Small factories and warehouses move the same pallets between the same few places all day, and each trip ties up a person. They need a driverless low-lift pallet truck, guided by laser from the building itself, with no tape or reflectors to lay. It picks up a loaded pallet from the floor, carries it on smooth, dry indoor floors and sets it down, among people on foot. It recharges itself between jobs.

Our firm sells small industrial trucks through local integrators, who install and service them with ordinary tools. We have machining, fabrication, finishing and assembly shops. Regular suppliers cover forgings, castings, mouldings, extrusions, gears, springs, hydraulics, electronics and heat treatment.

The pallets are open underneath, 1000 wide and 1200 deep, with openings 110 high. Their middle foot is 150 wide, and there is 760 between the outer feet.

| Need | Target or limit |
|---|---|
| Volume | 200 a year |
| Payload | 1500 kg, centred 600 mm from the fork heel, up to 50 mm off the middle |
| Pallet feet clear of floor | at least 60 mm, within 5 s |
| Speed, laden | 1.3 m/s |
| Gradient | 1 % |
| Stop from full speed | within 1.2 m |
| Length, width, height | 1800, 1000, 2200 mm |
| Turning radius, swept | 1350 mm |
| Truck mass with battery | 280 kg |
| Load height, pallet included | 1700 mm, without blinding the guidance |
| Work between charges | 1.5 h, half of it laden |
| Safety | ISO 3691-4 |
| Production cost | €9,000 |

The designer's answer:

**Small rollers under a large load**

The payload weighs 14.7 kN. A 1200 mm pallet asks for forks of about 1150 mm, and the 1800 mm length limit then leaves 650 mm for everything else. Forks 150 wide and 685 over both fit between the pallet's outer feet and leave 385 for the middle one. With their tops at 80 mm they enter the 110 mm opening with 30 to spare.

Only small rollers fit under such forks. I choose 74 mm, two in a rocking bogie per fork, so a floor joint doesn't put a fork's whole load on one roller. The arm that swings them down is 135 mm long. Raised, its pivot stands 147 mm up and the roller's centre 37, so a 110 mm arm would already hang vertical. Mine slopes at 55° and gives 115 mm of lift.

The arm also draws the rollers forward as it drops, to 903 mm behind the drive wheel. The load's centre lies 850 mm behind that wheel, so the rollers carry 14.7 × 850/903 = 13.8 kN of payload. With 50 mm of offset on a 535 mm track, the heavier fork puts about 8.5 kN on the floor.

Something must push those arms and keep the forks level. One ram per fork would need flow matching under an off-centre load, and the cost aim speaks against a second ram and its valves. I use one ram between chassis and fork frame. Two bell cranks below and two links above, all 255 mm long, form a parallelogram that keeps the frame upright. It moves only 255 × (1 − cos 13°) = 7 mm fore and aft, and needs no mast rails. The cranks also drive a push rod under each fork.

With the forks down the heavier arm needs about 8.1 kN × 135/30 = 36 kN from its rod. The rod is 36 × 20 mm S355 over a 641 mm span. As a plain strut it would buckle at π²EI/L² = 121 kN; the slimmer rod end brings my estimate to 85 kN. A 35 mm shaft of 42CrMo4 ties the cranks together. Half the difference between the rods, 6.3 kN on a lever of 56 mm, twists it with about 350 Nm.

Payload and fork frame weigh about 15.7 kN, and with friction I allow 18.5 kN. On a 40 mm ram that is 14.7 MPa. An 800 W pack at 2.7 l/min and 85 % efficiency reaches 15.1 MPa and fills the 115 mm stroke in 3.2 s. An electric screw would avoid oil, but here a check valve holds the load, a relief valve limits it and gravity lowers it. The ram's barrel points up, so barrel, pack and hose rise together and the hose hardly flexes.

**One wheel to drive, steer and stop**

The rollers can't steer, so the truck must turn about a point on their line. A pair of driven wheels in the nose would scrub sideways, and under the forks there is no height for motors. One driven wheel that steers ±90° does the job with a single traction motor, which also helps the cost. Two sprung casters take 200 N each and leave the rest to the drive wheel.

A horizontal motor beside the wheel won't swing inside the chassis: the motor is 180 mm long, and the skirt's inner face is 146 mm from the steering axis. So the motor stands on that axis, and a spur pair and a bevel pair turn the drive through the corner. The unit sweeps a radius of 141 mm.

The reduction is 76/20 × 59/9 = 24.9. At 1.3 m/s on a 210 mm wheel the motor runs at 2950 rpm. With 2 % rolling drag, 1740 kg on a 1 % gradient needs 512 N, or 54 Nm at the wheel. The motor gives 3.8 × 24.9 × 0.9 = 85 Nm continuously and 210 Nm at peak. A laden stop at 1 m/s² takes 1740 N × 0.105 m = 183 Nm.

For steering I estimate scrub at 0.7 × 3.6 kN × 20 mm = 50 Nm. A 200 W gearmotor and a 5:1 pinion and ring give 0.64 × 250 × 0.75 = 120 Nm. A bought four-point slewing ring carries the wheel's load in every direction.

**Seeing over the load**

A 1700 mm load, lifted, reaches 1785. A low guidance scanner would be blind behind, so the lidar stands on an arch with its window from 1956 to 1990 mm. Two scanners at the front corners, a pressure-sensitive bumper and two stop buttons protect people. They start a controlled stop, after which a safety relay removes torque and drops the brake.

**Made 200 times a year**

The cost aim rules out press tools. Forks, chassis, box, tower and covers are mostly laser-cut plate and sheet, bent and welded where needed. The forks are 5 mm S355; their windows are cut small and milled to size after bending, so the bend doesn't distort them. The fork noses taper in two directions and are investment cast. The gear case has a curved hollow that would waste a block of iron, so it is sand cast with one core and machined only at its seats, joint faces and holes. The turntable is milled aluminium plate. The spur and bevel gears are case hardened. Linkage pins are hardened too, and most run in lined bushes.

I buy the motors, bevel set, slewing ring, bearings, casters, ram, power pack, sensors and battery. The battery is lithium iron phosphate, 48 V 23 Ah, 12 kg. Lead-acid with the same usable energy would weigh about 60 kg and take the truck to 288 kg.

The leads that steer run up the steering axis and twist over 500 mm between two ties. Leads between box and tower hang in a loop that follows the lift.

For assembly, the drive unit goes up under the deck and the traction motor comes down into it from above, through a 140 mm hole. It comes out again the same way. The fork frame is built complete with battery and pack, then pinned to the chassis. Tower, arch and covers follow. The pack's valves and filler face the rear cover.

**Against the brief**

- Payload: rods and motor cover it by calculation; pump and forks aren't shown to yet. The pump has only 3 % of pressure in hand over a friction that I estimated. If there is more, a pump of less flow must give the pressure, for which the 5 s leave time. The windows take 118 mm out of each fork's 150 mm top, and the stress there must be worked out before release. To be tested, also 50 mm off centre.
- Pallet fit: met. It must be open underneath and pushed right home, because the load's centre lies only 53 mm ahead of the rollers. A sensor at the heel checks this.
- Floor clearance and time: 195 − 110 = 85 mm before the forks bend, in 3.2 s; to be tested laden.
- Speed and gradient: met by calculation, 2950 rpm against the motor's 3000 and 54 Nm against 85.
- Stop: 1.3²/2 = 0.85 m plus reaction time, for which the limit leaves (1.2 − 0.85)/1.3 = 0.27 s. The delays of scanner, relay and drive have yet to be added up against that. The tyre needs a grip of 1740/3600 = 0.48, so dusty floors are a risk. There the integrator sets a lower speed and a gentler ramp, by as much as the test shows. To be tested.
- Size: met, 1615 × 892 × 2000 mm.
- Turning radius: met, 1225 mm over the bumper's corner with forks down and 1171 raised.
- Mass: met, at an estimated 240 kg.
- Load height: met, 171 mm below the lidar's window.
- Work between charges: 1.1 kWh at about 500 W gives about 2 h; to be tested. Contacts on the nose charge it at a dock.
- ISO 3691-4: missed. The scanners must be bought certified to performance level d, in larger corner housings if need be. Forks first, no scanner looks ahead, so the truck creeps at 0.3 m/s. That can still crush someone, so a detector of the same level must guard this direction, with a pallet on too; where it sees past the load has to be worked out. The stop must also stay controlled without battery power. What feeds the drives then has to be worked out: a laden truck gives back up to 1740 × 1.3²/2 = 1470 J with no battery to take it, an empty one only 203 J. The model below has none of these three changes yet, and they hold up its release. The brake is meant to keep an empty truck level even if its lead tears, which I put at 70 Nm on the wheel at most. One of 8 Nm would give 8 × 24.9 = 199 Nm and pitch the truck at full speed. Mine has 2.5 Nm, which gives 62 Nm, or 69 with the gears' friction; holding a laden truck on the gradient takes 18. With 69 so close to an estimated 70, the truck's centre of gravity and the brake's highest torque must be measured, and a weaker brake chosen if the truck would pitch. Should the drive fail, that brake alone stops a laden truck in 1740 × 1.3²/2 ÷ (62/0.105) = 2.5 m instead of 1.2. The safety relay therefore watches the ramp and drops the brake as soon as the truck fails to slow, not only after 1.5 s. With 0.3 s for all this that makes 2.9 m, so the scanners' stop fields are set to 3 m at full speed. That is all these scanners have and leaves 0.1 m for a weak brake, so the certified ones must reach further. Both stops are to be tested, empty and laden.
- Cost: not costed. Suppliers' prices and our shop hours must be added up against the €9,000 before release, certified scanners included. One drive, one ram and tool-free plate work serve it.
- Volume: 200 a year suits these processes.

One more weak spot: with the forks right down, the metal under the roller arms' pivots clears the floor by 15.5 mm. The truck therefore travels with the forks raised far enough to make that at least 45.

design.py (build123d, millimetres) builds the pieces and their assembly, and ends with product, the parts list, where each made piece names the folder of its shop programs. Its other words: bodies: what moves as one, the first standing still; joins: how the copies of a body hold; joints: a tree, each at 0 in the pose drawn; stops: copies that meet at the end of a range; loops: pins that close a linkage; couples: gears, screws, belts and cables; rolls: how it runs on the floor; springs: their two ends; cables: drawn only; order: each copy with the way it comes from, and how far; show: about six seconds of the product at work; along: threaded on before the wire is fixed; carries: the load of its use; yearly: how many are made in a year; spec: the ratings, loads, sizes and flows of such a product; drives: what moves each axis; tools: tool points with their payload. Part 1 of 5:

FILE: design.py
"""Driverless 1500 kg laser SLAM pallet truck. x across, y from the bumper's nose to the fork tips, z up. The forks stand raised."""
from math import acos, asin, atan2, cos, degrees, hypot, pi, radians, sin, tan

from build123d import *


def polar(length, angle, start=(0, 0)):
    """The point that lies so far from start, at that angle."""
    return start[0] + length * cos(radians(angle)), start[1] + length * sin(radians(angle))


def circle_of(count, radius, first=0):
    return [polar(radius, first + k * 360 / count) for k in range(count)]


def corners_of(half_x, half_y, middle=(0, 0)):
    return [(middle[0] + a * half_x, middle[1] + b * half_y) for a in (1, -1) for b in (1, -1)]


# ---- The whole truck
LENGTH, WIDTH, HEIGHT = 1615, 892, 2000
LIFT, PAYLOAD, LOAD_CENTRE = 115, 1500, 600
SIDES = (1, -1)  # right, left
CLEAR = {3: 3.4, 4: 4.5, 5: 5.5, 6: 6.6, 8: 9, 10: 11, 12: 13.5}  # clearance holes
CLINCH = {4: (5.4, 7.9, 2), 5: (6.4, 8.7, 2), 6: (8.7, 11, 4)}  # self-clinching nuts: hole, outside, height
PLAY = 0.05  # a running fit, taken off the shaft
GRIP, SEAT_GRIP, KEY_PLAY = 0.012, 0.02, 0.04  # a bearing on its shaft (m5) and in its housing (N7); a hub's keyway (D10)
END_PLAY, CLIP_PLAY, PIN_FLOAT = 0.5, 0.3, 0.8  # beside a weldment; beside plate as it is rolled; of a pin across a fork
FRAME_PLAY, JIG_PLAY = 2, 1.5  # each side: between chassis, fork frame and tower; between faces that one welding jig sets
THIN, SHEET, STOUT = 1.5, 2, 3  # covers, shells, brackets; each is bent to a radius of its thickness
EDGE = 0.2  # the cut edges that a hand meets are brushed to this break before they are coated

# ---- Forks
FORK_L, FORK_W, FORK_H, FORK_T, FORK_R = 1150, 150, 50, 5, 10
OVER_FORKS = 685
HEEL = LENGTH - FORK_L
FORK_TOP = 80 + LIFT
FORK_LOW = FORK_TOP - FORK_H
FORK_X = (OVER_FORKS - FORK_W) / 2
NOSE_L, NOSE_TIP, NOSE_RISE, NOSE_BOSS, EYE_Z = 120, 40, 17, 22, 171  # cast tip with its light sensor
WINDOW_W, PIN_WAY = 118, 32  # the second is a notch in each wall, in which the pivot pin's head and circlip lie
DOUBLER_T, BULGE_R, BULGE_SLOPE = 12, 16.5, 25  # the bulge clears the floor by 15.5 with the forks right down, and by 45 as the truck travels

# ---- Lift linkage, points as (y, z); but for the end of the cross shaft
PIN, PIVOT_PIN, SMALL_PIN, PIN_HEAD, CROSS_D = 20, 18, 16, 3, 35
BUSH = {16: 18, 18: 20, 20: 23, 35: 39}  # wrapped bushes: bore and H7 seat, which their own oversize grips
CLIP = {16: (15.2, 1, 19.6), 18: (17, 1.2, 21.6), 20: (19, 1.2, 23.6)}  # DIN 471: groove, thickness, mean outside
GROOVE_W = 1.3
CRANK_L, CRANK_DROP, CRANK_T, CRANK_GAP, CRANK_THROAT = 255, 62, 10, 22, 40
CRANK_TILT = degrees(asin(LIFT / 2 / CRANK_L))
CRANK_PIN = (172, 175)
CROSS = polar(CRANK_L, CRANK_TILT, CRANK_PIN)
ROD_PIN = polar(CRANK_DROP, -90, CROSS)
LINK_FRONT = (CRANK_PIN[0], 470)
LINK_REAR = polar(CRANK_L, CRANK_TILT, LINK_FRONT)
LINK_T, LINK_R = 12, 20
HUB_D, BOSS_D, BOSS_L = 50, 68, 20
BOSS_FOOT, BOSS_TOE, BOSS_LEAD = 96, 2, 0.5  # a shaft boss's foot stands on the heel plate and reaches down past the fork's top
CROSS_PIN, HUB_PINS = 12, (35, -35)  # a pin each side of a crank; the cross shaft keeps both forks level under a load that lies off centre
ROLLER_D, ROLLER_W, ROLLER_CORE, ROLLER_PITCH = 74, 60, 56, 100
ARM_L, ARM_EAR, ARM_LEAD, ARM_T, ARM_END_R, ARM_TIE, TIE_D, ARM_LOCK = 135, 30, 44, 15, 16, 28, 16, (5, 30)
TURNING_RADIUS = 1175
PIVOT = (TURNING_RADIUS - ARM_L, 147)
WINDOWS = ((PIVOT[0] - 45, PIVOT[0] + 36, 12), (PIVOT[0] + 50, PIVOT[0] + 232, 16))  # from, to, corner: over the arm's ears and over the rollers
ARM_TILT = -degrees(asin((PIVOT[1] - ROLLER_D / 2) / ARM_L))
BOGIE = polar(ARM_L, ARM_TILT, PIVOT)
EAR = polar(ARM_EAR, ARM_LEAD, PIVOT)
ARM_OUT = FORK_W / 2 - FORK_T - DOUBLER_T - JIG_PLAY
ARM_IN = ARM_OUT - ARM_T
BOGIE_T, SHIM, BOGIE_BUSH, BOGIE_FLANGE = 6, 1, 22, (28, 4)
BOGIE_IN = ROLLER_W / 2 + SHIM
ROD_W, ROD_T, ROD_START, ROD_TAP, ROD_HEAD, ROD_FLARE = 36, 20, 46, 35, 14, 70  # a rod pushes with 31 kN under the rated load, and would buckle at 85
ROD_SPAN = hypot(EAR[0] - ROD_PIN[0], EAR[1] - ROD_PIN[1])
ROD_TILT = degrees(atan2(EAR[1] - ROD_PIN[1], EAR[0] - ROD_PIN[0]))
RAM_Y, RAM_LOW, RAM_HIGH, RAM_D, BARREL_D, BARREL_L, RAM_PORT = 358, 368, 715, 40, 55, 192, 665
WEB_T, WEB_H, WEB_GAP, RAM_LUG_PIN = 8, 55, 62, 30
PORT_D, PORT_FACE, ELBOW, FERRULE = 13.2, BARREL_D / 2 + 12, 32, 35  # G1/4; an elbow's reach from its port, and on to the hose
HOSE_R, HOSE_BEND = 80, (438, 495)  # 1SC DN6 asks for 75; the hose passes behind the ram

# ---- Box on the forks
BOX_FRONT, BOX_TOP, BOX_ROOF, BOX_T, HEEL_T, HEEL_TOP = 287, 932, 385, 5, 6, 420
BOX_X = OVER_FORKS / 2
BOX_IN = BOX_X - BOX_T
RIB_X = FORK_X - FORK_W / 2
SHELF_Z = RAM_HIGH + RAM_LUG_PIN
COVER_EDGE, COVER_EAVE, COVER_LAP = 425, 885, 20
BOX_SCREWS = ((433, 470), (405, 840))
BATTERY = (560, 88, 170)
BATTERY_Y = 341
SHELF_REAR = 411
BATTERY_SCREWS = [(s * x, SHELF_REAR - 13) for s in SIDES for x in (225, 265)]  # behind the box's roof, where a driver comes straight down
SOCKET_FUSE, SOCKET_FUSE_H, FUSE_SCREWS = (309, SHELF_REAR - 14), 40, corners_of(18, 0)[::2]
PLUG_SCREWS = ((306, 907), (325, 907))
CHARGE_SOCKET, GAUGE = (318, 885), (358, 860)
PACK_Z, PACK_SCREWS, PACK_STUDS = 595, (RAM_Y - 30, RAM_Y + 30), (108, 84)
HEEL_EYE_Z, CONDUIT_D, CONDUIT_WALL, CONDUIT_ENDS = 175, 8, 1.5, (HEEL + 70, LENGTH - 150)
FORK_BEND = (FORK_W / 2 - FORK_T - FORK_R, FORK_TOP - FORK_T - FORK_R)
WIRE_X, WIRE_Z = polar(FORK_R - CONDUIT_D / 2, 45, FORK_BEND)
HEEL_WAYS = [(s * (FORK_X - 38), FORK_TOP - FORK_H / 2) for s in SIDES]  # between the inner shaft boss and the push rod
SHELF_WAY, POWER_WAY, SENSOR_WAY = (BOX_IN - 20, BATTERY_Y), (313, 660), (446, 400)  # cable holes in shelf and ribs

# ---- Chassis
SKIRT_T, SKIRT_R, SKIRT_FRONT, SKIRT_X, SKIRT_REAR, SKIRT_TOP = 4, 5, 65, 343, 283, 354
SKIRT_CORNER = ((287, SKIRT_FRONT), (SKIRT_X, 132))
LIP = (122, 110, 386)  # half width below and above, top
BASE_TOP, BASE_T = 80, 4
BUMPER_W, BUMPER_R, BUMPER_REAR, BUMPER_LOW, BUMPER_TOP, BUMPER_SCREW_Z = 28, 115, 265, 57, 85, 66
BAND_X, BAND_R = WIDTH / 2 - BUMPER_W, BUMPER_R - BUMPER_W - STOUT
BUMPER_FRONT_SCREWS, BUMPER_SIDE_SCREWS = (-300, -100, 100, 300), (140, 240)
GAP_X, GAP_Y = 200, 160  # the opening that each scanner looks through
POD_X, POD_R, POD_REAR, POD_LOW, POD_TOP = 418, 45, 255, 137, 205
POD_MID = (POD_LOW + POD_TOP) / 2
POD_FRONT_SCREW, POD_SIDE_SCREW, POD_REAR_SCREW = 272, 118, 272
SCANNER, SCANNER_D, SCANNER_HOLES, SCANNER_SOCKETS = (376, 104), 70, 29, (-19, -35)
DECK_LOW, DECK_T, DECK_REAR = 330, 8, 400
DECK_TOP = DECK_LOW + DECK_T
POST_T, POST_TOP = 10, 548
LINK_X = RIB_X - FRAME_PLAY - LINK_T
POST_X = LINK_X - FRAME_PLAY - POST_T
STROKE_SWITCHES = ((300, 422), (300, 518))  # the upper link's edge reaches each 4 mm before the stroke ends
LUG_T, LUG_BOSS, BRACE_X, BRACE_LOW = 8, 40, 164, 255
LUG_BOSS_L, FLOATING_L = CRANK_GAP - 2 * END_PLAY, 16  # the right boss locates the cranks, the left one floats in its crank
CASTER_X, CASTER_H, CASTER_D, CASTER_TRAIL, CASTER_HOLES, SEAT_T, SEAT_X = 272, 110, 75, 24, corners_of(30, 40), 10, 230
# The casters are sprung and take 200 N each, so the drive wheel has the rest of the front load: 1.6 kN empty, 2.5 kN laden, and 3.6 kN as it stops with its load
CASTER_PIVOT, CASTER_STOP, CASTER_SWING = (-22, CASTER_D / 2), 24, (-5, 13)  # its wheel drops 4 and rises 10
CASTER_SPRING, SPRING_D, SPRING_WIRE, SPRING_LOW, SPRING_TOP = (32, 14), 20, 2.8, 44, CASTER_H - 19
DECK_WAY, BUMPER_WAY = (-138, 158), -150  # cables from below the deck
CHARGE_Z, BLOCK, FIELD, BLOCK_T, RAMP_H = 140, (226, 98), (144, 74), 34, 6
STRIP, STRIP_T, STRIP_PITCH, STRIP_SINK, STRIP_SCREWS, BLOCK_SCREW, BLOCK_SINK = (136, 20), 4, 42, 3, (-55, 0, 55), 50, 5
STRIP_SINK_D, STRIP_TAP, STRIP_R, PALM = 11.4, 22, 3.5, 1.5
FURROW = (10, 1.5)  # between the strips: width and depth
TERMINAL_D, TERMINAL_COLLAR, TERMINAL_FLATS, TERMINAL_TAPS = 14, (20, 10), 17, (19, 16)
TERMINAL_L = BLOCK_T + RAMP_H - STRIP_SINK + 0.2  # longer than the block is thick, so that no contact is pressed through plastic
CHARGE_PLATE, CHARGE_T, CHARGE_SCREWS = (300, 108), 5, corners_of(138, 36)
HATCH = (240, 84)  # behind the charge plate: for its terminals, and to reach the wheel's screws
TERMINALS = [(s * STRIP_SCREWS[2], s * STRIP_PITCH / 2) for s in SIDES]
NECK_X, NECK_SETBACK, NECK_TOP, NECK_REAR, NECK_SCREWS, NECK_SCREW_Z, TAB_T = 210, 5, 482, 280, (158, 264), 360, 6

# ---- Drive and steering unit, about the steering axis
STEER_Y, STEER_RANGE = 215, 90
WHEEL_D, WHEEL_W, RIM_D, WHEEL_FACE, WHEEL_WEB, WHEEL_BOLTS = 210, 70, 176, -14, 10, circle_of(5, 30)
AXLE_Z = WHEEL_D / 2
SPUR_M, MOTOR_TEETH, SPUR_TEETH = 1.5, 20, 76
BEVEL_M, BEVEL_TEETH, CROWN_TEETH, BEVEL_FACE = 2, 9, 59, 17
RING_M, RING_TEETH, STEER_TEETH = 2, 100, 20
BACKLASH = 0.05  # of the module
LAY_X = SPUR_M * (MOTOR_TEETH + SPUR_TEETH) / 2
STEER_X = RING_M * (RING_TEETH + STEER_TEETH) / 2
SEAL_X, INNER_BEARING, CROWN_X, CROWN_FRONT, OUTER_BEARING, CASE_FACE = 5, 14, 31.5, 62, 90, 104
SET_SHIM = 0.5  # picked from 0.2 to 0.8: one sets the bevel gears' backlash, one the play of the tapered bearings
CORD, CORD_GROOVE, CORD_Z = 2, (2.5, 1.6), -4  # the cover's O-ring; its groove's width and depth: 20 % squeeze, 79 % full
DRUM_R, DRUM_ROOM, DRUM_PILOT, PILOT_L, CASE_COVER_T, CASE_SCREWS = 80, 62, 65, 8, 8, circle_of(6, 73, 30)
LOWER_BEARING, TUB_LOW, TUB_FLOOR, SPUR_Z, SPUR_W, CASE_TOP, TUB_R, TUB_ROOM = 178, 214, 223, 232, 16, 252, 68, 61
TABLE_T, RING_H, RING_STEP, RING_BORE, RING_RACE = 20, 24, 4, 112, 150
TABLE_TOP = CASE_TOP + TABLE_T
TABLE_SCREWS = ((-66, 0), (15, -64), (110, -62), (110, 62), (15, 64))
TABLE_DOWELS, DOG, DOG_TOP, DOG_SEAT = ((45, 66), (45, -66)), (-114, 0), 286, (9.98, 17)
OUTER_RING_SCREWS, INNER_RING_SCREWS, MOTOR_SCREWS = circle_of(8, 87, 22.5), circle_of(6, 65, 30), circle_of(4, 48, 45)
OUTER_RING_DOWELS, INNER_RING_DOWELS = circle_of(2, 87, 90), circle_of(2, 65)
DOWEL, DOWEL_PROUD, DOWEL_SLOT = 6, 10, 8  # each pair is pressed into one piece; the other has a reamed hole for the first, and a slot of this length for the second
OIL_PLUG, OIL_PLUG_L, LEVEL_Z, DRAIN, BREATHER, DUCT, DUCT_D = 10, 8, 242, (-55, 0), (118, 0), (LAY_X, 33), 10  # the plugs are M10 x 1
SINK, SINK_D, SMALL_SINK_D = 9, 15, 11  # counterbores for M8 and M5 heads
BALL_D, BALL_W, BALL_RELIEF, SEAL_D, CONE_D, CONE_END = 47, 14, 38, 47, 55 - SEAT_GRIP, 48  # seats of a 6204, the shaft seal and a 32006
TIGHT_SEAT = BALL_D - SEAT_GRIP  # for a 6204 or a 32005 that is pressed in
MOTOR_D, MOTOR_L, MOTOR_PILOT, MOTOR_SHAFT, PINION_Z, PINION_W = 90, 180, 60, 14, 231, 19
MOTOR_FLANGE, FLANGE_T, MOTOR_PLUG = RING_BORE - 4, 10, (-58, 0)  # both motors lift out through the deck
BRAKE_H, BRAKE_SCREWS, ENCODER_H, ENCODER_SCREWS = 38, circle_of(3, 38), 22, circle_of(2, 29, 90)
ENCODER_BORE, ENCODER_FLAT, COLLAR_R, COLLAR_TOP = 8, 3.5, 9, 18  # the encoder's hub slides onto the motor's shaft, and a set screw in its collar bears on a flat
HUB_SCREW_Z, HUB_SCREW_L, KEY_WAY, ROTOR_TURN = 14, 5, 5, 180 / MOTOR_TEETH  # the third is the hole in the encoder's case through which that screw is driven
MOTOR_TOP = TABLE_TOP + MOTOR_L
BRAKE_TOP = MOTOR_TOP + BRAKE_H
GALLOWS_X, GALLOWS_Y, GALLOWS_SCREWS = (-43, -27), 7, ((-35, -2), (-35, -12))
TWIST_LOW, TWIST_TOP = 570, 1070  # the leads that steer are tied at these heights, and twist by 180 degrees a metre between them
CARRIER_LOW, CARRIER_T = TABLE_TOP + RING_H + RING_STEP, 10
CARRIER_TOP = CARRIER_LOW + CARRIER_T
STEER_PILOT, STEER_SCREWS, STEER_PINION_Z, STEER_PINION_W, STEER_PINION_L, STEER_RECESS = 50, circle_of(4, 35, 45), 274, 22, 32, 6
LIMIT_SCREWS, STOP_X, STOP_T, GUARD_T, GUARD_HALF = (-14, -28), 15, 15, 4, 34
CARRIER_BOLTS, CARRIER_BOSS, SPIGOT_D, SPIGOT_L, CARRIER_WASHER = corners_of(75, 70), 30, 20, 6, 5
KEY = {14: (5, 5, 3), 20: (6, 6, 3.5), 30: (8, 7, 4)}  # DIN 6885 by shaft: width, height, depth in the shaft

# ---- Tower. Places on its splayed sides are (along the side from the front corner, z)
CREASE, TOWER_X, CORNER_Y, SPLAY, TOWER_REAR, TOWER_TOP = 110, 217, 132, 11, 278, 1568
VEE = degrees(atan2(CORNER_Y - CREASE, TOWER_X))
COVER_LOW, SHELL_LOW, SHELL_FRONT, SHELL_MOUTH = 470, 555, 157, 190
WAIST, TOP_WING, LOW_WING = (60, 832, 1413), (95, 1436), (153, 785)
COVER_SCREWS = ((68, 1506), (68, 803), (68, 620))
LAMP_BAND, LAMP_SCREWS = (62, 112), ((87, 1396), (87, 1265), (87, 1134))
DIFFUSER_T = 5
STOP_BUTTON, UPPER_FITTING, LOWER_FITTING, BUTTON_HOLE = (90, 1062), (90, 998), (90, 940), 22.5
SCREEN, SCREEN_Z, SCREEN_FACE, VESA, SCREEN_SCREWS = (186, 121), 1443, 119, corners_of(37.5, 37.5), corners_of(202, 35)
TUBE, TUBE_WALL, TUBE_R, TUBE_BOLTS, TUBE_BOSS, RIVET_NUT = 30, 2.5, 4, (378, 530), 18, (7, 11)
TUBE_X, TUBE_Y = POST_X - FRAME_PLAY - TUBE / 2, TOWER_REAR - SHEET - TUBE / 2
TUBE_MITRE = 30  # leads the tubes in between the posts, and clears the posts' welds
HOOK_X, HOOK_Z, HOOK_H, HOOK_ROOT, HOOK_BARB, COVER_LIFT = 202, 1520, 14, 46, 2, 3  # the yellow cover hangs in the shell's lips, and is lifted to come off
SPOT, SPOT_Z, SPOT_FACE, SPOT_PIVOT, SPOT_LUG = (100, 66), 1617, 68, (126, 1585), 36
LEG_WAY, SPOT_WAY = (188, 215), (0, 190)  # cable holes in the top plate

# ---- Arch
ARCH_LOW = TOWER_TOP + STOUT
OPENING_X, OPENING_TOP, SHOULDER, ROOF_X, ROOF_TOP = 176, 1825, 1830, 116, 1952
FLOOR_TOP = OPENING_TOP + SHEET
LEG_TOP = SHOULDER - 1.3
SLOT_W, SLOT_PITCH, SLOT_LOW, SLOT_TOP, SLOT_FALL, SLOTS = 5, 11.2, 1846, 1934, 5.5, 8
LEG_SLOTS, LEG_SLOT_FIRST, LEG_SLOT_TOP, LEG_SLOT_LOW, LEG_SLOT_RISE = 6, 38, 1808, 1688, 11
NOTCH = (114, 1620, 1658, 1768, 1808)
ANTENNA = (70, 1619)
FOOT_T, FOOT_W, FOOT_SCREWS, FOOT_SCREW_IN = 4, 26, (34, 130), 15
LIDAR_Y, LIDAR_D, LIDAR_LOW, LIDAR_SCREWS = 195, 76, 1880, circle_of(4, 26, 45)
HAT_FRONT_SCREW, HAT_REAR_SCREW, BACK_SCREW = (75, 136), (68, 215), (165, 266)
SOUNDER_SCREW = (22, 137)

# ---- Control plate: each unit's x, z, width, height and depth
PANEL_Y, PANEL_X, PANEL_LOW, PANEL_TOP, PANEL_SCREWS = TUBE_Y - TUBE / 2 - SHEET, 175, 600, 1350, (615, 945, 1335)
UNITS = {"Traction drive": (-82, 705, 120, 150, 52), "Steering drive": (58, 705, 80, 130, 40), "Converter": (127, 705, 50, 120, 36),
         "Fuse holder": (-110, 865, 30, 70, 34), "Main contactor": (-45, 865, 42, 56, 58), "Pump contactor": (30, 865, 42, 56, 58),
         "Charge contactor": (105, 865, 42, 56, 58), "Inertial sensor": (95, 1130, 44, 44, 22), "Computer": (-45, 1275, 170, 100, 50),
         "Wi-Fi client": (100, 1275, 60, 90, 28)}
UNIT_EAR, UNIT_FOOT = 12, 3
PANEL_NOTCH, PANEL_WAY = (17, 730), (-105, 1050)  # the leads that steer pass behind the plate in the first; the brake's comes back through the second
RAIL_Z, RAIL_L, RAIL_H, RAIL_SCREW, MODULE_PITCH, SOCKET_PITCH, SOCKET_DEPTH = 1000, 260, 7.5, 120, 16, 20, 8
MODULES = {"Terminal block": (-70, 80, 56, 42), "Safety relay": (0, 50, 100, 95), "Ethernet switch": (50, 40, 95, 70), "Branch fuses": (82, 18, 72, 50),
           "Precharge relay": (103, 18, 72, 60)}  # x, width, height, depth
BOARD, BOARD_AT, BOARD_T, BOARD_HOLES, STANDOFF = (160, 100), (-45, 1130), 1.6, corners_of(75, 45), 8
OUTPUTS = ("brake", "valve", "main coil", "pump coil", "charge coil", "spotlight", "sounder", "left lamp", "right lamp")
INPUTS = ("front limit", "rear limit", "low stroke", "high stroke", "left tip", "right tip", "heel")
BOARD_R, BOARD_HOLE_D, PLUG_PITCH, PLUG_ROW = 3, 3.2, 15, 42
BOARD_PLUGS = {**{name: ((k - 4) * PLUG_PITCH, -PLUG_ROW) for k, name in enumerate(OUTPUTS)}, **{name: ((k - 4) * PLUG_PITCH, PLUG_ROW) for k, name in enumerate(INPUTS)},
               "bus": (3.5 * PLUG_PITCH, PLUG_ROW), "supply": (-70, 0), "safe": (-70, -14), "delayed": (-70, -28)}

# ---- Cable holes: each grommet's hole and wall
GROMMETS = {"Deck grommet": (40, DECK_T), "Skirt grommet": (30, SKIRT_T), "Small grommet": (10, STOUT), "Leg grommet": (22, STOUT), "Head grommet": (22, SHEET),
            "Shelf grommet": (26, STOUT), "Rib grommet": (36, BOX_T), "Sensor grommet": (12, BOX_T), "Heel grommet": (16, HEEL_T), "Plate grommet": (10, SHEET)}
TIE_PLATE, TIE_X, TIE_LOW = (50, 130), (72, -106), (575, 500)  # for the ends of the lift loop: x of power and of signals; lower edge on the box and in the tower

X, Y, Z = Vector(1, 0, 0), Vector(0, 1, 0), Vector(0, 0, 1)
CUT = Mode.SUBTRACT
STANDING = (Align.CENTER, Align.CENTER, Align.MIN)


# ---------------------------------------------------------------- Sketches and features
def facing(edges, on):
    face = Face(Wire(edges))
    return on * (face if face.normal_at().Z > 0 else -face)


def outline(*corners, on=Plane.XY):
    """A face through corners (x, y). A third number rounds that corner; a negative one chamfers it."""
    points, edges, ends = [Vector(c[0], c[1]) for c in corners], [], []
    for k, (p, corner) in enumerate(zip(points, corners)):
        size = corner[2] if len(corner) > 2 else 0
        a, b = (points[k - 1] - p).normalized(), (points[(k + 1) % len(points)] - p).normalized()
        half = radians(a.get_angle(b)) / 2
        run = size / tan(half) if size > 0 else -size
        ends.append((p + a * run, p + b * run))
        if size > 0:
            edges.append(Edge.make_three_point_arc(ends[k][0], p + (a + b).normalized() * (size / sin(half) - size), ends[k][1]))
        elif size < 0:
            edges.append(Edge.make_line(*ends[k]))
    edges += [Edge.make_line(a[1], b[0]) for a, b in zip(ends, ends[1:] + ends[:1]) if (a[1] - b[0]).length > 1e-6]
    return facing(edges, on)


def mirrored(*corners):
    """The corners of a right half, followed by those of the left."""
    return [*corners, *[(-c[0], *c[1:]) for c in reversed(corners) if c[0]]]


def oblong(x0, x1, y0, y1, radius=0, on=Plane.XY):
    return outline((x0, y0, radius), (x1, y0, radius), (x1, y1, radius), (x0, y1, radius), on=on)


def panel(size, radius=0, on=Plane.XY):
    return oblong(-size[0] / 2, size[0] / 2, -size[1] / 2, size[1] / 2, radius, on)


def slot(x, y0, y1, width, on):
    return oblong(x - width / 2, x + width / 2, y0, y1, width / 2, on)


def hull(*circles, on=Plane.XY):
    """The face inside a belt laid round circles (x, y, radius), given anticlockwise."""
    pairs = list(zip(circles, circles[1:] + circles[:1]))
    ways = [degrees(atan2(b[1] - a[1], b[0] - a[0]) - acos((a[2] - b[2]) / hypot(b[0] - a[0], b[1] - a[1]))) for a, b in pairs]
    edges = []
    for k, (a, b) in enumerate(pairs):
        turn = (ways[k] - ways[k - 1]) % 360
        edges += [Edge.make_three_point_arc(*[polar(a[2], ways[k - 1] + turn * f, a) for f in (0, 0.5, 1)]), Edge.make_line(polar(a[2], ways[k], a), polar(b[2], ways[k], b))]
    return facing(edges, on)


def bent(line, thickness, radius, on=Plane.XY):
    """The section of a bent sheet: the metal lies to the left of line. A corner's third number is an inside radius of its own."""
    points = [Vector(p[0], p[1]) for p in line]
    normals = [Z.cross((b - a).normalized()) for a, b in zip(points, points[1:])]
    near, far = [], []
    for p, corner, before, after in zip(points, line, normals[:1] + normals, normals + normals[-1:]):
        turn, inside = before.cross(after).Z, corner[2] if len(corner) > 2 else radius
        radii = (0, 0) if abs(turn) < 1e-9 else (inside + thickness, inside) if turn > 0 else (inside, inside + thickness)
        q = p + (before + after) * (thickness / (1 + before.dot(after)))
        near.append((p.X, p.Y, radii[0]))
        far.append((q.X, q.Y, radii[1]))
    return outline(*near, *reversed(far), on=on)


def section(*corners):
    """Half the section (radius, z) of a turned piece."""
    return outline(*corners, on=Plane.XZ)


def tube(outside, bore, z0, z1, edge=0.5):
    return section((bore / 2, z0, -edge), (outside / 2, z0, -edge), (outside / 2, z1, -edge), (bore / 2, z1, -edge))


def level(z):
    return Plane.XY.offset(z)


def drill(points, d, on=Plane.XY, depth=None):
    """Holes from a plane down to a depth, or right through both ways."""
    with Locations(on), Locations(*[p[:2] for p in points]):
        Cylinder(d / 2, depth or 2 * HEIGHT, align=(Align.CENTER, Align.CENTER, Align.MAX if depth else Align.CENTER), mode=CUT)


def blind(points, d, on, depth):
    """Drilled holes that end in the drill's point."""
    drill(points, d, on, depth)
    with Locations(on.offset(-depth)), Locations(*points):
        Cone(0, d / 2, d / 2 * tan(radians(20)), align=(Align.CENTER, Align.CENTER, Align.MAX), mode=CUT)


def studs(points, d, height, on=Plane.XY):
    with Locations(on), Locations(*points):
        Cylinder(d / 2, height, align=STANDING)


def fold(a, b, outer, angle, thickness):
    """Adds a bend at the edge a-b of a sheet's outer face. Gives the outer face of the flange: x along the edge, y away from it."""
    along, centre = (b - a).normalized(), a - outer * 2 * thickness
    revolve(Face(Wire.make_polygon([a, b, b - outer * thickness, a - outer * thickness])), Axis(centre, -along), angle)
    normal = outer * cos(radians(angle)) + outer.cross(along) * sin(radians(angle))
    return Plane(centre + normal * 2 * thickness, x_dir=along, z_dir=normal)


def break_edges(sheet, thickness, size, root=()):
    """Breaks the cut edges on both faces of a sheet piece, but for holes too small for a finger, and the edges at a fold's root, between those two heights."""
    beside = {}
    for face in sheet.faces():
        for edge in face.edges():
            beside.setdefault(edge, []).append(face)
    sharp = ShapeList(edge for edge, faces in beside.items() if faces[0].normal_at(edge @ 0.5).dot(faces[-1].normal_at(edge @ 0.5)) < 0.9)
    if root:
        sharp -= sharp.filter_by_position(Axis.Z, *root)
    if size:
        chamfer([edge for edge in sharp if (edge.radius > 10 if edge.is_closed else abs(edge.length - thickness) > 0.02)], size)


def half_tooth(pitch_radius, thickness, radius):
    """Half the angle that an involute tooth of 20 degrees takes up at a radius."""
    slant = acos(min(pitch_radius * cos(radians(20)) / radius, 1))
    return degrees(thickness / 2 / pitch_radius + tan(radians(20)) - radians(20) - tan(slant) + slant)


def spur_teeth(module, teeth, on):
    """A spur gear with a tooth on +x, thinned for backlash."""
    pitch = module * teeth / 2
    root, tip, thickness = pitch - 1.25 * module, pitch + module, module * (pi / 2 - BACKLASH)
    start = max(root, pitch * cos(radians(20)))
    radii = [start + (tip - start) * f for f in (0, 0.1, 0.35, 0.65, 1)]
    foot, top, step, edges = half_tooth(pitch, thickness, root), half_tooth(pitch, thickness, tip), 360 / teeth, []
    for middle in (k * step for k in range(teeth)):
        for way in SIDES:
            edges.append(Edge.make_spline([polar(r, middle + way * half_tooth(pitch, thickness, r)) for r in radii]))
            if start > root:
                edges.append(Edge.make_line(polar(root, middle + way * foot), polar(start, middle + way * foot)))
        edges.append(Edge.make_three_point_arc(*[polar(tip, middle + a) for a in (-top, 0, top)]))
        edges.append(Edge.make_three_point_arc(*[polar(root, middle + a) for a in (foot, step / 2, step - foot)]))
    return facing(edges, on)


def bevel_blank(teeth, mate, addendum):
    """Points (radius, z) of a bevel gear whose apex is the origin and whose body lies below it: outer root and tip, inner tip and root."""
    cone, distance = degrees(atan2(teeth, mate)), BEVEL_M * hypot(teeth, mate) / 2
    root, tip = [polar(h * BEVEL_M, cone, polar(distance, cone - 90)) for h in (addendum - 2.6, addendum)]
    inner = 1 - BEVEL_FACE / distance
    return root, tip, (tip[0] * inner, tip[1] * inner), (root[0] * inner, root[1] * inner)


def bevel_gaps(teeth, mate, shift):
    """The tooth spaces of that gear, with a tooth on +x."""
    cone, distance = atan2(teeth, mate), BEVEL_M * hypot(teeth, mate) / 2
    pitch, thickness = distance * tan(cone), BEVEL_M * (pi / 2 + 2 * shift * tan(radians(20)) - 0.06)
    radii = [pitch + BEVEL_M * (shift + h) for h in ((-1.2, -0.9, -0.6, -0.3, 0, 0.3, 0.6, 1.1) if teeth < mate else (-1.2, 0, 1.1))]
    flank = [polar(r, 180 * cos(cone) / teeth - half_tooth(pitch, thickness, r)) for r in radii]
    outward, along = Vector(cos(cone), 0, sin(cone)), Vector(sin(cone), 0, -cos(cone))
    points = [along * distance + outward * (u - pitch) + Y * v for u, v in flank + [(radii[-1] + 1, 0)] + [(u, -v) for u, v in reversed(flank)]]
    toe, heel = [[p * f for p in points] for f in (0.95 - BEVEL_FACE / distance, 1.02)]
    walls = [[toe[k - 1], toe[k], heel[k], heel[k - 1]] for k in range(len(points))]
    gap = Solid(Shell([Face(Wire.make_polygon(corners)) for corners in (toe, heel, *walls)])).fix()
    return [gap.rotate(Axis.Z, (k + 0.5) * 360 / teeth) for k in range(teeth)]


def key_seat(d, z, length):
    """A keyway on the +x side of a shaft along z."""
    width, _, depth = KEY[d]
    extrude(slot(0, z - length / 2, z + length / 2, width, Plane.YZ.offset(d / 2 - depth)), depth + 1, mode=CUT)


def keyway_top(d):
    return d / 2 + KEY[d][1] - KEY[d][2] + 0.3


def keyed_bore(d):
    drill([(0, 0)], d)
    extrude(oblong(0, keyway_top(d), -(KEY[d][0] + KEY_PLAY) / 2, (KEY[d][0] + KEY_PLAY) / 2), MOTOR_L, both=True, mode=CUT)


def dowel_slot(dowels, on=Plane.XY, stock=0):
    """The seat of a pair's second dowel: a slot along their line, which clocks the piece and takes up the scatter of their distance."""
    (x0, y0), (x1, y1), width = *dowels, DOWEL + PLAY - 2 * stock
    return panel((DOWEL_SLOT - 2 * stock, width), width / 2, on.location * Pos(x1, y1) * Rot(0, 0, degrees(atan2(y1 - y0, x1 - x0))))


def flank(side):
    """The outer face of the yellow cover's side and of the arch's leg: x runs back along it, y is the height."""
    return Plane((side * TOWER_X, CORNER_Y, 0), x_dir=(side * sin(radians(SPLAY)), cos(radians(SPLAY)), 0), z_dir=(cos(radians(SPLAY)), -side * sin(radians(SPLAY)), 0))


def cheek(side):
    """One half of the creased front: x runs outward from the crease, y is the height."""
    return Plane((0, CREASE, 0), x_dir=(side * cos(radians(VEE)), sin(radians(VEE)), 0), z_dir=(sin(radians(VEE)), -side * cos(radians(VEE)), 0))


def side_x(y, inset=0):
    return TOWER_X + (y - CORNER_Y) * tan(radians(SPLAY)) - inset / cos(radians(SPLAY))


def front_y(x, inset=0):
    return CREASE + abs(x) * tan(radians(VEE)) + inset / cos(radians(VEE))


def on_flank(side, along, inset):
    """That place of the tower's side, in plan."""
    return tuple(flank(side).from_local_coords((along, 0, -side * inset)))[:2]


def tower_line(rear):
    """The outside of cover and arch in plan, from the left rear round the front."""
    return [(-side_x(rear), rear), (-TOWER_X, CORNER_Y), (0, CREASE), (TOWER_X, CORNER_Y), (side_x(rear), rear)]


def tower_plan(inset, radius, rear=TOWER_REAR):
    corner_y = front_y(side_x(CORNER_Y, inset), inset)
    return outline(*mirrored((0, front_y(0, inset)), (side_x(corner_y, inset), corner_y, radius), (side_x(rear, inset), rear)))


def unit_screws(name):
    """The screws of a unit on the control plate, about its middle."""
    _, _, width, height, _ = UNITS[name]
    return corners_of(width / 2 - 15, (height + UNIT_EAR) / 2) if width > 70 else [(0, s * (height + UNIT_EAR) / 2) for s in SIDES]


# ---------------------------------------------------------------- Chassis weldment
def make_skirt(edge=EDGE):
    with BuildPart() as skirt:
        line = mirrored(*SKIRT_CORNER, (SKIRT_X, SKIRT_REAR))
        extrude(bent(line[3:] + line[:3], SKIRT_T, SKIRT_R, level(BASE_TOP)), SKIRT_TOP - BASE_TOP)
        front = Plane.XZ.offset(-SKIRT_FRONT - SKIRT_T)
        extrude(outline(*mirrored((LIP[0], SKIRT_TOP), (LIP[1], LIP[2], 5)), on=front), SKIRT_T)
        for s in SIDES:
            extrude(oblong(s * GAP_X, s * WIDTH, 0, GAP_Y), POD_LOW, mode=CUT)
        drill([(x, CHARGE_Z + z) for x, z in CHARGE_SCREWS] + [(s * POD_FRONT_SCREW, POD_MID) for s in SIDES], CLINCH[6][0], Plane.XZ)
        extrude(Pos(0, 0, CHARGE_Z) * panel(HATCH, 10, front), SKIRT_T, mode=CUT)
        drill([CRANK_PIN], GROMMETS["Skirt grommet"][0], Plane.YZ)  # for the crank's pin and the scanner's leads
        drill([(POD_REAR_SCREW, POD_MID + s * 20) for s in SIDES], CLINCH[6][0], Plane.YZ)
        break_edges(skirt, SKIRT_T, edge)
    return skirt.part


def make_base_plate(edge=EDGE):
    with BuildPart() as plate:
        inner, mouth = BAND_X - STOUT, SKIRT_X - SKIRT_T
        extrude(outline(*mirrored((inner, BUMPER_W + STOUT, BAND_R), (inner, BUMPER_REAR), (mouth, BUMPER_REAR), (mouth, GAP_Y + 10, 10), (GAP_X - 5, SKIRT_FRONT + 12, 10))), BASE_T)
        break_edges(plate, BASE_T, edge)
    return plate.part


def make_bumper_band(edge=EDGE):
    with BuildPart() as band:
        extrude(bent([(-BAND_X, BUMPER_REAR), (-BAND_X, BUMPER_W), (BAND_X, BUMPER_W), (BAND_X, BUMPER_REAR)], STOUT, BAND_R, level(BUMPER_LOW)), BASE_TOP - BUMPER_LOW)
        drill([(x, BUMPER_SCREW_Z) for x in BUMPER_FRONT_SCREWS], CLEAR[5], Plane.XZ)
        drill([(y, BUMPER_SCREW_Z) for y in BUMPER_SIDE_SCREWS], CLEAR[5], Plane.YZ)
        drill([(BUMPER_WAY, BUMPER_SCREW_Z)], GROMMETS["Small grommet"][0], Plane.XZ)
        break_edges(band, STOUT, edge)
    return band.part


BAFFLE_FROM, BAFFLE_TO = (GAP_X - 2, SKIRT_FRONT + SKIRT_T + 0.2), (SKIRT_X - SKIRT_T - 0.2, GAP_Y + 1)
BAFFLE_L = round(hypot(BAFFLE_TO[0] - BAFFLE_FROM[0], BAFFLE_TO[1] - BAFFLE_FROM[1]) - 0.5)


def make_baffle():
    with BuildPart() as baffle:  # closes the chassis behind a scanner
        extrude(oblong(0, BAFFLE_L, 0, POD_LOW - BASE_TOP + 4), SHEET)
    return baffle.part


def make_deck():
    with BuildPart() as deck:
        (x0, y0), (x1, y1) = SKIRT_CORNER
        slant = atan2(y1 - y0, x1 - x0)
        tongue = POST_X + POST_T + 8
        extrude(outline(*mirrored((x0 - SKIRT_T * tan(slant / 2), y0 + SKIRT_T, 8), (x1 - SKIRT_T, y1 + SKIRT_T * tan(pi / 4 - slant / 2), 8),
                                  (x1 - SKIRT_T, SKIRT_REAR), (tongue, SKIRT_REAR, 3), (tongue, DECK_REAR + 6, 5))), DECK_T)
        drill([(0, STEER_Y)], 140)
        extrude(oblong(STEER_X - 35, STEER_X + 35, STEER_Y - 35, STEER_Y + 35, 10), DECK_T, mode=CUT)
        drill([DECK_WAY], GROMMETS["Deck grommet"][0])
        drill([(x, STEER_Y + y) for x, y in CARRIER_BOLTS], SPIGOT_D + 1)
    return deck.part


def make_crank_lug():
    with BuildPart() as lug:
        low, front, rear = CASTER_H + SEAT_T, SKIRT_FRONT + SKIRT_T, SKIRT_REAR - LUG_T
        extrude(outline((150, low), (245, low), (rear, BRACE_LOW), (rear, DECK_LOW), (front, DECK_LOW), (front, 250), (135, 185, 20)), LUG_T)
        drill([CRANK_PIN], LUG_BOSS + 0.2)
        extrude(oblong(110, 215, 245, 300, 20), LUG_T, mode=CUT)
    return lug.part


def make_deck_brace():
    with BuildPart() as brace:  # carries the ram's push from the post out to the crank lug
        wall = SKIRT_X - SKIRT_T
        extrude(outline((BRACE_X, DECK_LOW), (BRACE_X, DECK_LOW - 40, 10), (FORK_X - 40, BRACE_LOW, 20), (wall, BRACE_LOW), (wall, DECK_LOW)), LUG_T)
    return brace.part


def make_lug_boss(length=LUG_BOSS_L):
    with BuildPart() as boss:
        revolve(tube(LUG_BOSS, BUSH[PIN], 0, length))
    return boss.part


def make_floating_boss():
    return make_lug_boss(FLOATING_L)


def make_caster_seat():
    with BuildPart() as seat:
        extrude(oblong(SEAT_X - CASTER_X, SKIRT_X - SKIRT_T - CASTER_X, -50, 50, 3), SEAT_T)
        drill(CASTER_HOLES, 8)
    return seat.part


def make_link_post():
    with BuildPart() as post:
        extrude(outline((146, DECK_TOP), (DECK_REAR, DECK_TOP), (DECK_REAR, DECK_TOP + WEB_H + 5, 5), (320, DECK_TOP + WEB_H + 5, 15), (320, 522, 10),
                        (290, POST_TOP, 10), (235, POST_TOP, 10), (146, 490, 25)), POST_T)
        drill([LINK_FRONT], PIN)
        drill([(TUBE_Y, z) for z in TUBE_BOLTS], CLEAR[10])
        drill(STROKE_SWITCHES, 12)
        drill([(200, 400)], 60)  # takes a lifting sling
    return post.part


def make_lower_web():
    with BuildPart() as web:
        extrude(oblong(-POST_X, POST_X, 0, WEB_H), WEB_T)
    return web.part


def make_ram_lug():
    with BuildPart() as lug:
        extrude(oblong(-WEB_GAP / 2, WEB_GAP / 2, -RAM_LUG_PIN, WEB_H - RAM_LUG_PIN), CRANK_T)
        drill([(0, 0)], PIN)
    return lug.part


def make_neck_tab():
    with BuildPart() as tab:
        foot = DECK_TOP - NECK_SCREW_Z
        extrude(outline((-10, foot), (10, foot), (10, 10, 4), (-10, 10, 4)), TAB_T)
        drill([(0, 0)], 5)
    return tab.part


# ---------------------------------------------------------------- On the chassis
def make_bumper():
    with BuildPart() as bumper:
        with BuildLine() as path:
            FilletPolyline((BAND_X, BUMPER_REAR), (BAND_X, BUMPER_W), (-BAND_X, BUMPER_W), (-BAND_X, BUMPER_REAR), radius=BAND_R + STOUT)
        high = BUMPER_TOP - BUMPER_LOW
        sweep(outline((0, 0), (BUMPER_W, 0, 13), (BUMPER_W, high, 13), (11, high, 1), (11, high - 3), (8, high - 3), (8, high, 1), (0, high, 1),
                      on=Plane((BAND_X, BUMPER_REAR, BUMPER_LOW), x_dir=X, z_dir=-Y)), path.line)
        for point, way in BUMPER_SCREWS:
            drill([(0, 0)], 5, Plane(point, z_dir=way), 12)
        drill([(0, 0)], 13, Plane((BUMPER_WAY, BUMPER_W, BUMPER_SCREW_Z), z_dir=Y), 3)  # where its lead comes out
    return bumper.part


BUMPER_SCREWS = [((x, BUMPER_W, BUMPER_SCREW_Z), Y) for x in BUMPER_FRONT_SCREWS] + [((s * BAND_X, y, BUMPER_SCREW_Z), -s * X) for s in SIDES for y in BUMPER_SIDE_SCREWS]


def make_pod_band(edge=EDGE):
    with BuildPart() as band:  # the wall of a corner housing, the same either way up
        front, side = SKIRT_FRONT - STOUT, SKIRT_X + STOUT
        extrude(bent([(GAP_X, front), (POD_X, front, POD_R), (POD_X, POD_REAR), (side, POD_REAR), (side, SKIRT_REAR)], STOUT, STOUT), POD_TOP - POD_MID, both=True)
        drill([(POD_FRONT_SCREW, 0)], CLEAR[6], Plane.XZ)
        drill([(POD_SIDE_SCREW, 0)], CLEAR[5], Plane.YZ)
        drill([(POD_REAR_SCREW, s * 20) for s in SIDES], CLEAR[6], Plane.YZ)
        break_edges(band, STOUT, edge)
    return band.part


def make_pod_top():
    with BuildPart() as top:
        (x0, y0), (x1, y1) = SKIRT_CORNER
        extrude(outline((x0 + 0.5, y0), (POD_X - STOUT, y0, POD_R), (POD_X - STOUT, POD_REAR - STOUT, 4), (x1 + 0.5, POD_REAR - STOUT), (x1 + 0.5, y1)), STOUT)
        drill([polar(SCANNER_HOLES, a, SCANNER) for a in (0, 90, 180, 270)], CLEAR[4])
    return top.part


def scanner(side):
    """Hangs from z = 0, with a lug that reaches the housing's wall."""
    with BuildPart() as unit:
        revolve(section((0, 0), (SCANNER_D / 2, 0, -1), (SCANNER_D / 2, -72, 5), (23, -72), (21, -102), (22, -102), (22, -108, 3), (0, -108)))
        lug, z = POD_SIDE_SCREW - SCANNER[1], POD_MID - POD_TOP + STOUT
        wall = Plane((side * (POD_X - STOUT - SCANNER[0]), lug, z), z_dir=side * X)
        studs([(0, 0)], 12, 16, wall.offset(-16))
        drill([(0, 0)], 5, wall, 10)
        drill(circle_of(4, SCANNER_HOLES), 4, depth=10)
        drill([(0, z) for z in SCANNER_SOCKETS], 12, Plane((0, SCANNER_D / 2, 0), x_dir=-X, z_dir=Y), 6)  # M12 sockets: supply and safety signals, Ethernet
    return unit.part


def make_right_scanner():
    return scanner(1)


def make_left_scanner():
    return scanner(-1)


def make_charge_plate():
    with BuildPart() as plate:
        extrude(panel(CHARGE_PLATE, 10), CHARGE_T)
        drill(CHARGE_SCREWS, CLEAR[6])
        drill(TERMINALS, TERMINAL_COLLAR[0] + 8)
        drill([(s * BLOCK_SCREW, 0) for s in SIDES], 5)
    return plate.part


STRIP_HOLES = [(x, s * STRIP_PITCH / 2) for s in SIDES for x in STRIP_SCREWS if (x, s * STRIP_PITCH / 2) not in TERMINALS]
RAMP_FOOT = (BLOCK[0] - 8, BLOCK[1] - 8)


def make_charge_block():
    with BuildPart() as block:
        face = level(BLOCK_T + RAMP_H)
        extrude(panel(BLOCK, 2), BLOCK_T)
        loft([panel(RAMP_FOOT, on=level(BLOCK_T)), panel(FIELD, on=face)], ruled=True)
        for s in SIDES:
            extrude(Pos(0, s * STRIP_PITCH / 2) * panel((STRIP[0] + 0.4, STRIP[1] + 0.4), STRIP_R, face), -STRIP_SINK, mode=CUT)
        extrude(panel((BLOCK[0], FURROW[0]), on=face), -FURROW[1], mode=CUT)
        blind(STRIP_HOLES, 5, face, STRIP_TAP)
        drill(TERMINALS, TERMINAL_D + 0.5)
        drill([(s * BLOCK_SCREW, 0) for s in SIDES], CLEAR[5])
        drill([(s * BLOCK_SCREW, 0) for s in SIDES], SMALL_SINK_D, face, BLOCK_SINK)
    return block.part


def make_contact_strip():
    with BuildPart() as strip:
        extrude(panel(STRIP, STRIP_R), STRIP_T)
        with Locations(*[(x, 0, STRIP_T) for x in STRIP_SCREWS]):
            CounterSinkHole(CLEAR[5] / 2, STRIP_SINK_D / 2, counter_sink_angle=90)
    return strip.part


def make_terminal_post():
    with BuildPart() as post:  # carries the current from a strip, which is screwed to z = 0, to the lug on its other end
        r, collar, end = TERMINAL_D / 2, TERMINAL_COLLAR[0] / 2, TERMINAL_L + TERMINAL_COLLAR[1]
        revolve(section((0, 0), (r, 0, -0.5), (r, TERMINAL_L), (collar, TERMINAL_L, -0.5), (collar, end, -0.5), (0, end)))
        for s in SIDES:
            extrude(oblong(-collar, collar, s * TERMINAL_FLATS / 2, s * 2 * collar), end, mode=CUT)
        blind([(0, 0)], 5, Plane((0, 0, 0), z_dir=-Z), TERMINAL_TAPS[0])
        blind([(0, 0)], 6, level(end), TERMINAL_TAPS[1])
    return post.part


def make_cable_lug():
    with BuildPart() as lug:  # its barrel points to +x
        extrude(oblong(-7, 14, -6, 6, 3), PALM)
        studs([(0, 3.5)], 7, 14, Plane.YZ.offset(11))
        drill([(0, 0)], 6.4)
    return lug.part


def make_neck():
    with BuildPart() as neck:
        corner = front_y(NECK_X) + NECK_SETBACK
        extrude(bent([(-NECK_X, NECK_REAR), (-NECK_X, corner), (0, CREASE + NECK_SETBACK), (NECK_X, corner), (NECK_X, NECK_REAR)], THIN, THIN, level(DECK_TOP)), NECK_TOP - DECK_TOP)
        drill([(y, NECK_SCREW_Z) for y in NECK_SCREWS], CLEAR[5], Plane.YZ)
    return neck.part


def make_caster_plate():
    with BuildPart() as plate:
        top = CASTER_H - 5
        extrude(panel((80, 100), 8, level(top)), 5)
        revolve(section((0, top), (30, top), (30, top - 6), (10, top - 6), (10, top - 14.1), (16, top - 14.1), (16, top - 18), (0, top - 18)))
        drill(CASTER_HOLES, CLEAR[8])
    return plate.part


SPRING_SEATS = [(s * CASTER_SPRING[0], CASTER_SPRING[1]) for s in SIDES]
STOP_STUD = polar(CASTER_STOP, 90, CASTER_PIVOT)


def make_caster_fork():
    with BuildPart() as fork:
        y, z = CASTER_PIVOT
        revolve(tube(62, 20.2, SPRING_TOP, SPRING_TOP + 7.9))
        for s, (x, seat_y) in zip(SIDES, SPRING_SEATS):
            extrude(oblong(s * 18, x + s * 11, y - 9, seat_y + 11, 5, level(SPRING_TOP)), 4)
            extrude(outline((y - 9, z - 9, 8), (y + 9, z - 9, 8), (y + 20, SPRING_TOP), (y - 9, SPRING_TOP), on=Plane.YZ.offset(s * 21.5)), s * 4)
        studs(SPRING_SEATS, 13, 3, level(SPRING_TOP - 3))
        studs([CASTER_PIVOT], 8 - PLAY, 44, Plane.YZ.offset(-22))
        studs([STOP_STUD], 6, 44, Plane.YZ.offset(-22))
    return fork.part

def make_caster_arm():
    with BuildPart() as arm:  # swings in the fork until the wall of its wide hole meets the fork's stud
        axle, (droop, bump) = (CASTER_TRAIL, CASTER_D / 2), CASTER_SWING
        eye, play = polar(CASTER_STOP, 90 - (droop + bump) / 2, CASTER_PIVOT), 2 * CASTER_STOP * sin(radians(bump - droop) / 4)
        for s, (x, y) in zip(SIDES, SPRING_SEATS):
            extrude(hull((*CASTER_PIVOT, 9), (*axle, 11), (*eye, 11), on=Plane.YZ.offset(s * 17)), s * 4)
            extrude(oblong(s * 20, x + s * 11, y - 11, y + 11, 1, level(SPRING_LOW)), -5)
        studs(SPRING_SEATS, 13, 3, level(SPRING_LOW))
        studs([CASTER_PIVOT], 14, 36, Plane.YZ.offset(-18))
        studs([axle], 12 - PLAY, 36, Plane.YZ.offset(-18))
        drill([CASTER_PIVOT], 8, Plane.YZ)
        drill([eye], 6 + 2 * play, Plane.YZ)
    return arm.part


def make_caster_spring():
    return ring(SPRING_D, SPRING_D - 2 * SPRING_WIRE, SPRING_LOW, SPRING_TOP)  # 25 N/mm, 52 long when free


def make_caster_wheel():
    with BuildPart() as wheel:
        revolve(section((6, -16.5), (12, -16.5), (14, -12), (27, -12), (28, -16), (CASTER_D / 2, -16, 4), (CASTER_D / 2, 16, 4), (28, 16), (27, 12), (14, 12), (12, 16.5), (6, 16.5)))
    return wheel.part


# ---------------------------------------------------------------- Drive and steering unit
# Gear oil fills the case up to the level plug, so the spur pair dips 5 mm; a duct beside the pinion's bearing joins tub and drum
# Steered to 90 degrees, the level plug, which is also the filler, and the drain plug face the gap between the forks. Turntable and motor lie on flange sealant
def drum(*corners):
    """Half a section (x, radius) about the wheel's axle."""
    return outline(*corners, on=level(AXLE_Z))


AXLE = Axis((0, 0, AXLE_Z), X)
CASE_SIDE = Plane((CASE_FACE, 0, AXLE_Z), x_dir=Z, z_dir=X)
TUB_PLAN = [(x, y, 11) for x, y in TABLE_SCREWS[:3]] + [(LAY_X, 0, TUB_R)] + [(x, y, 11) for x, y in TABLE_SCREWS[3:]]
TUB_HOLLOW = ((0, 0, 26), (LAY_X, 0, TUB_ROOM))


def case_outside(stock=0):
    """The gear case as it leaves the sand, parted at y = 0, with stock on the two faces that are milled."""
    with BuildPart() as body:
        rise = DRUM_R * tan(radians(1.5))
        revolve(drum((3, 0), (5, 34, 3), (38, 37, 4), (44, 69, 8), (86, 71, 4), (91, DRUM_R, 3), (CASE_FACE + 3 * stock, DRUM_R), (CASE_FACE + 3 * stock, 0)), AXLE)
        if stock:
            extrude(outline((CASE_FACE + stock, -DRUM_R), (CASE_FACE + stock + rise, 0), (CASE_FACE + stock, DRUM_R), (CASE_FACE + 20, DRUM_R), (CASE_FACE + 20, -DRUM_R)), TUB_LOW, mode=CUT)
        plan = Solid.extrude(hull(*TUB_PLAN), 2 * CASE_TOP * Z)
        end_view = outline(*mirrored((0, TUB_LOW), (DRUM_R, TUB_LOW + rise), (DRUM_R, CASE_TOP + stock), *[(0, CASE_TOP + stock + rise)] * bool(stock)), on=Plane.YZ.offset(-WHEEL_D))
        add(plan & Solid.extrude(end_view, 2 * WHEEL_D * X))
        extrude(hull((LAY_X, 0, 30), (*DUCT, 11), on=level(TUB_LOW - 64)), 68)
    return body.part


def case_room(stock=0):
    """Its hollow; with stock, the core and its prints."""
    with BuildPart() as room:
        prints, seal, cup = 12 * stock, SEAL_D / 2 - stock, CONE_D / 2 - stock
        revolve(drum((-prints, 0), (-prints, seal), (INNER_BEARING + stock, seal), (INNER_BEARING + stock, cup), (CONE_END, cup), (CONE_END + 3, DRUM_ROOM, 3),
                     (CASE_FACE + prints, DRUM_ROOM), (CASE_FACE + prints, 0)), AXLE)
        extrude(hull(*TUB_HOLLOW, on=level(TUB_FLOOR)), CASE_TOP - TUB_FLOOR + prints)
        fillet(room.edges().filter_by_position(Axis.Z, TUB_FLOOR - 0.1, TUB_FLOOR + 0.1), 3)
        studs([(LAY_X, 0)], BALL_RELIEF, TUB_FLOOR - AXLE_Z, level(AXLE_Z))
    return room.part


def make_gear_case():
    with BuildPart() as case:
        add(case_outside())
        add(case_room(), mode=CUT)
        drill([(0, 0)], 2 * DRUM_PILOT, CASE_SIDE, PILOT_L + 1)
        drill([(LAY_X, 0)], BALL_D, level(CASE_TOP), CASE_TOP - LOWER_BEARING)
        drill(CASE_SCREWS, 6, CASE_SIDE, CASE_TAP)
        blind(TABLE_SCREWS, 8, level(CASE_TOP), TABLE_TAP)
        blind(TABLE_DOWELS, DOWEL, level(CASE_TOP), DOWEL_DEPTH)
        drill([DUCT], DUCT_D, level(CASE_TOP), DUCT_DEPTH)
        drill([(0, LEVEL_Z)], OIL_PLUG, Plane.YZ.offset(LAY_X + TUB_R), TUB_R - TUB_ROOM + 1)
    return case.part


def make_case_cover():
    with BuildPart() as cover:  # z = 0 lies on the case
        inner, pilot, (width, depth) = OUTER_BEARING - CASE_FACE, DRUM_PILOT - PLAY / 2, CORD_GROOVE
        floor = inner + 15 + SET_SHIM
        revolve(section((0, 10), (18, 10), (18, floor), (TIGHT_SEAT / 2, floor), (TIGHT_SEAT / 2, inner, -0.5), (32, inner, -0.5), (32, -PILOT_L), (pilot, -PILOT_L, -1), (pilot, 0),
                        (DRUM_R, 0, -0.5), (DRUM_R, CASE_COVER_T, -1), (36, CASE_COVER_T), (29, 15), (0, 15)))
        revolve(tube(2 * DRUM_R, 2 * (DRUM_PILOT - depth), CORD_Z - width / 2, CORD_Z + width / 2, 0), mode=CUT)
        drill(CASE_SCREWS, CLEAR[6])
        drill([DRAIN], OIL_PLUG)
    return cover.part


AXLE_TAP, CASE_TAP, TABLE_TAP, MOTOR_TAP, DOWEL_DEPTH, DUCT_DEPTH = 22, 14, 21, 15, 11, 100  # depths
AXLE_KEY, SPUR_KEY, STEER_KEY = (47, 28), (SPUR_Z + 9, 16), (STEER_PINION_Z + 19.5, 22)  # middle and length
MOTOR_KEYS, MOTOR_KEY = (PINION_Z + PINION_W / 2, MOTOR_TOP + 10.5), 14  # under pinion and brake hub
SEAL_LAND, CONE_SEATS, CROWN_SEAT = 35 / 2, ((30 + GRIP) / 2, (25 + GRIP) / 2), (30 - 0.02) / 2  # radii; the crown wheel slides on, and is keyed and clamped
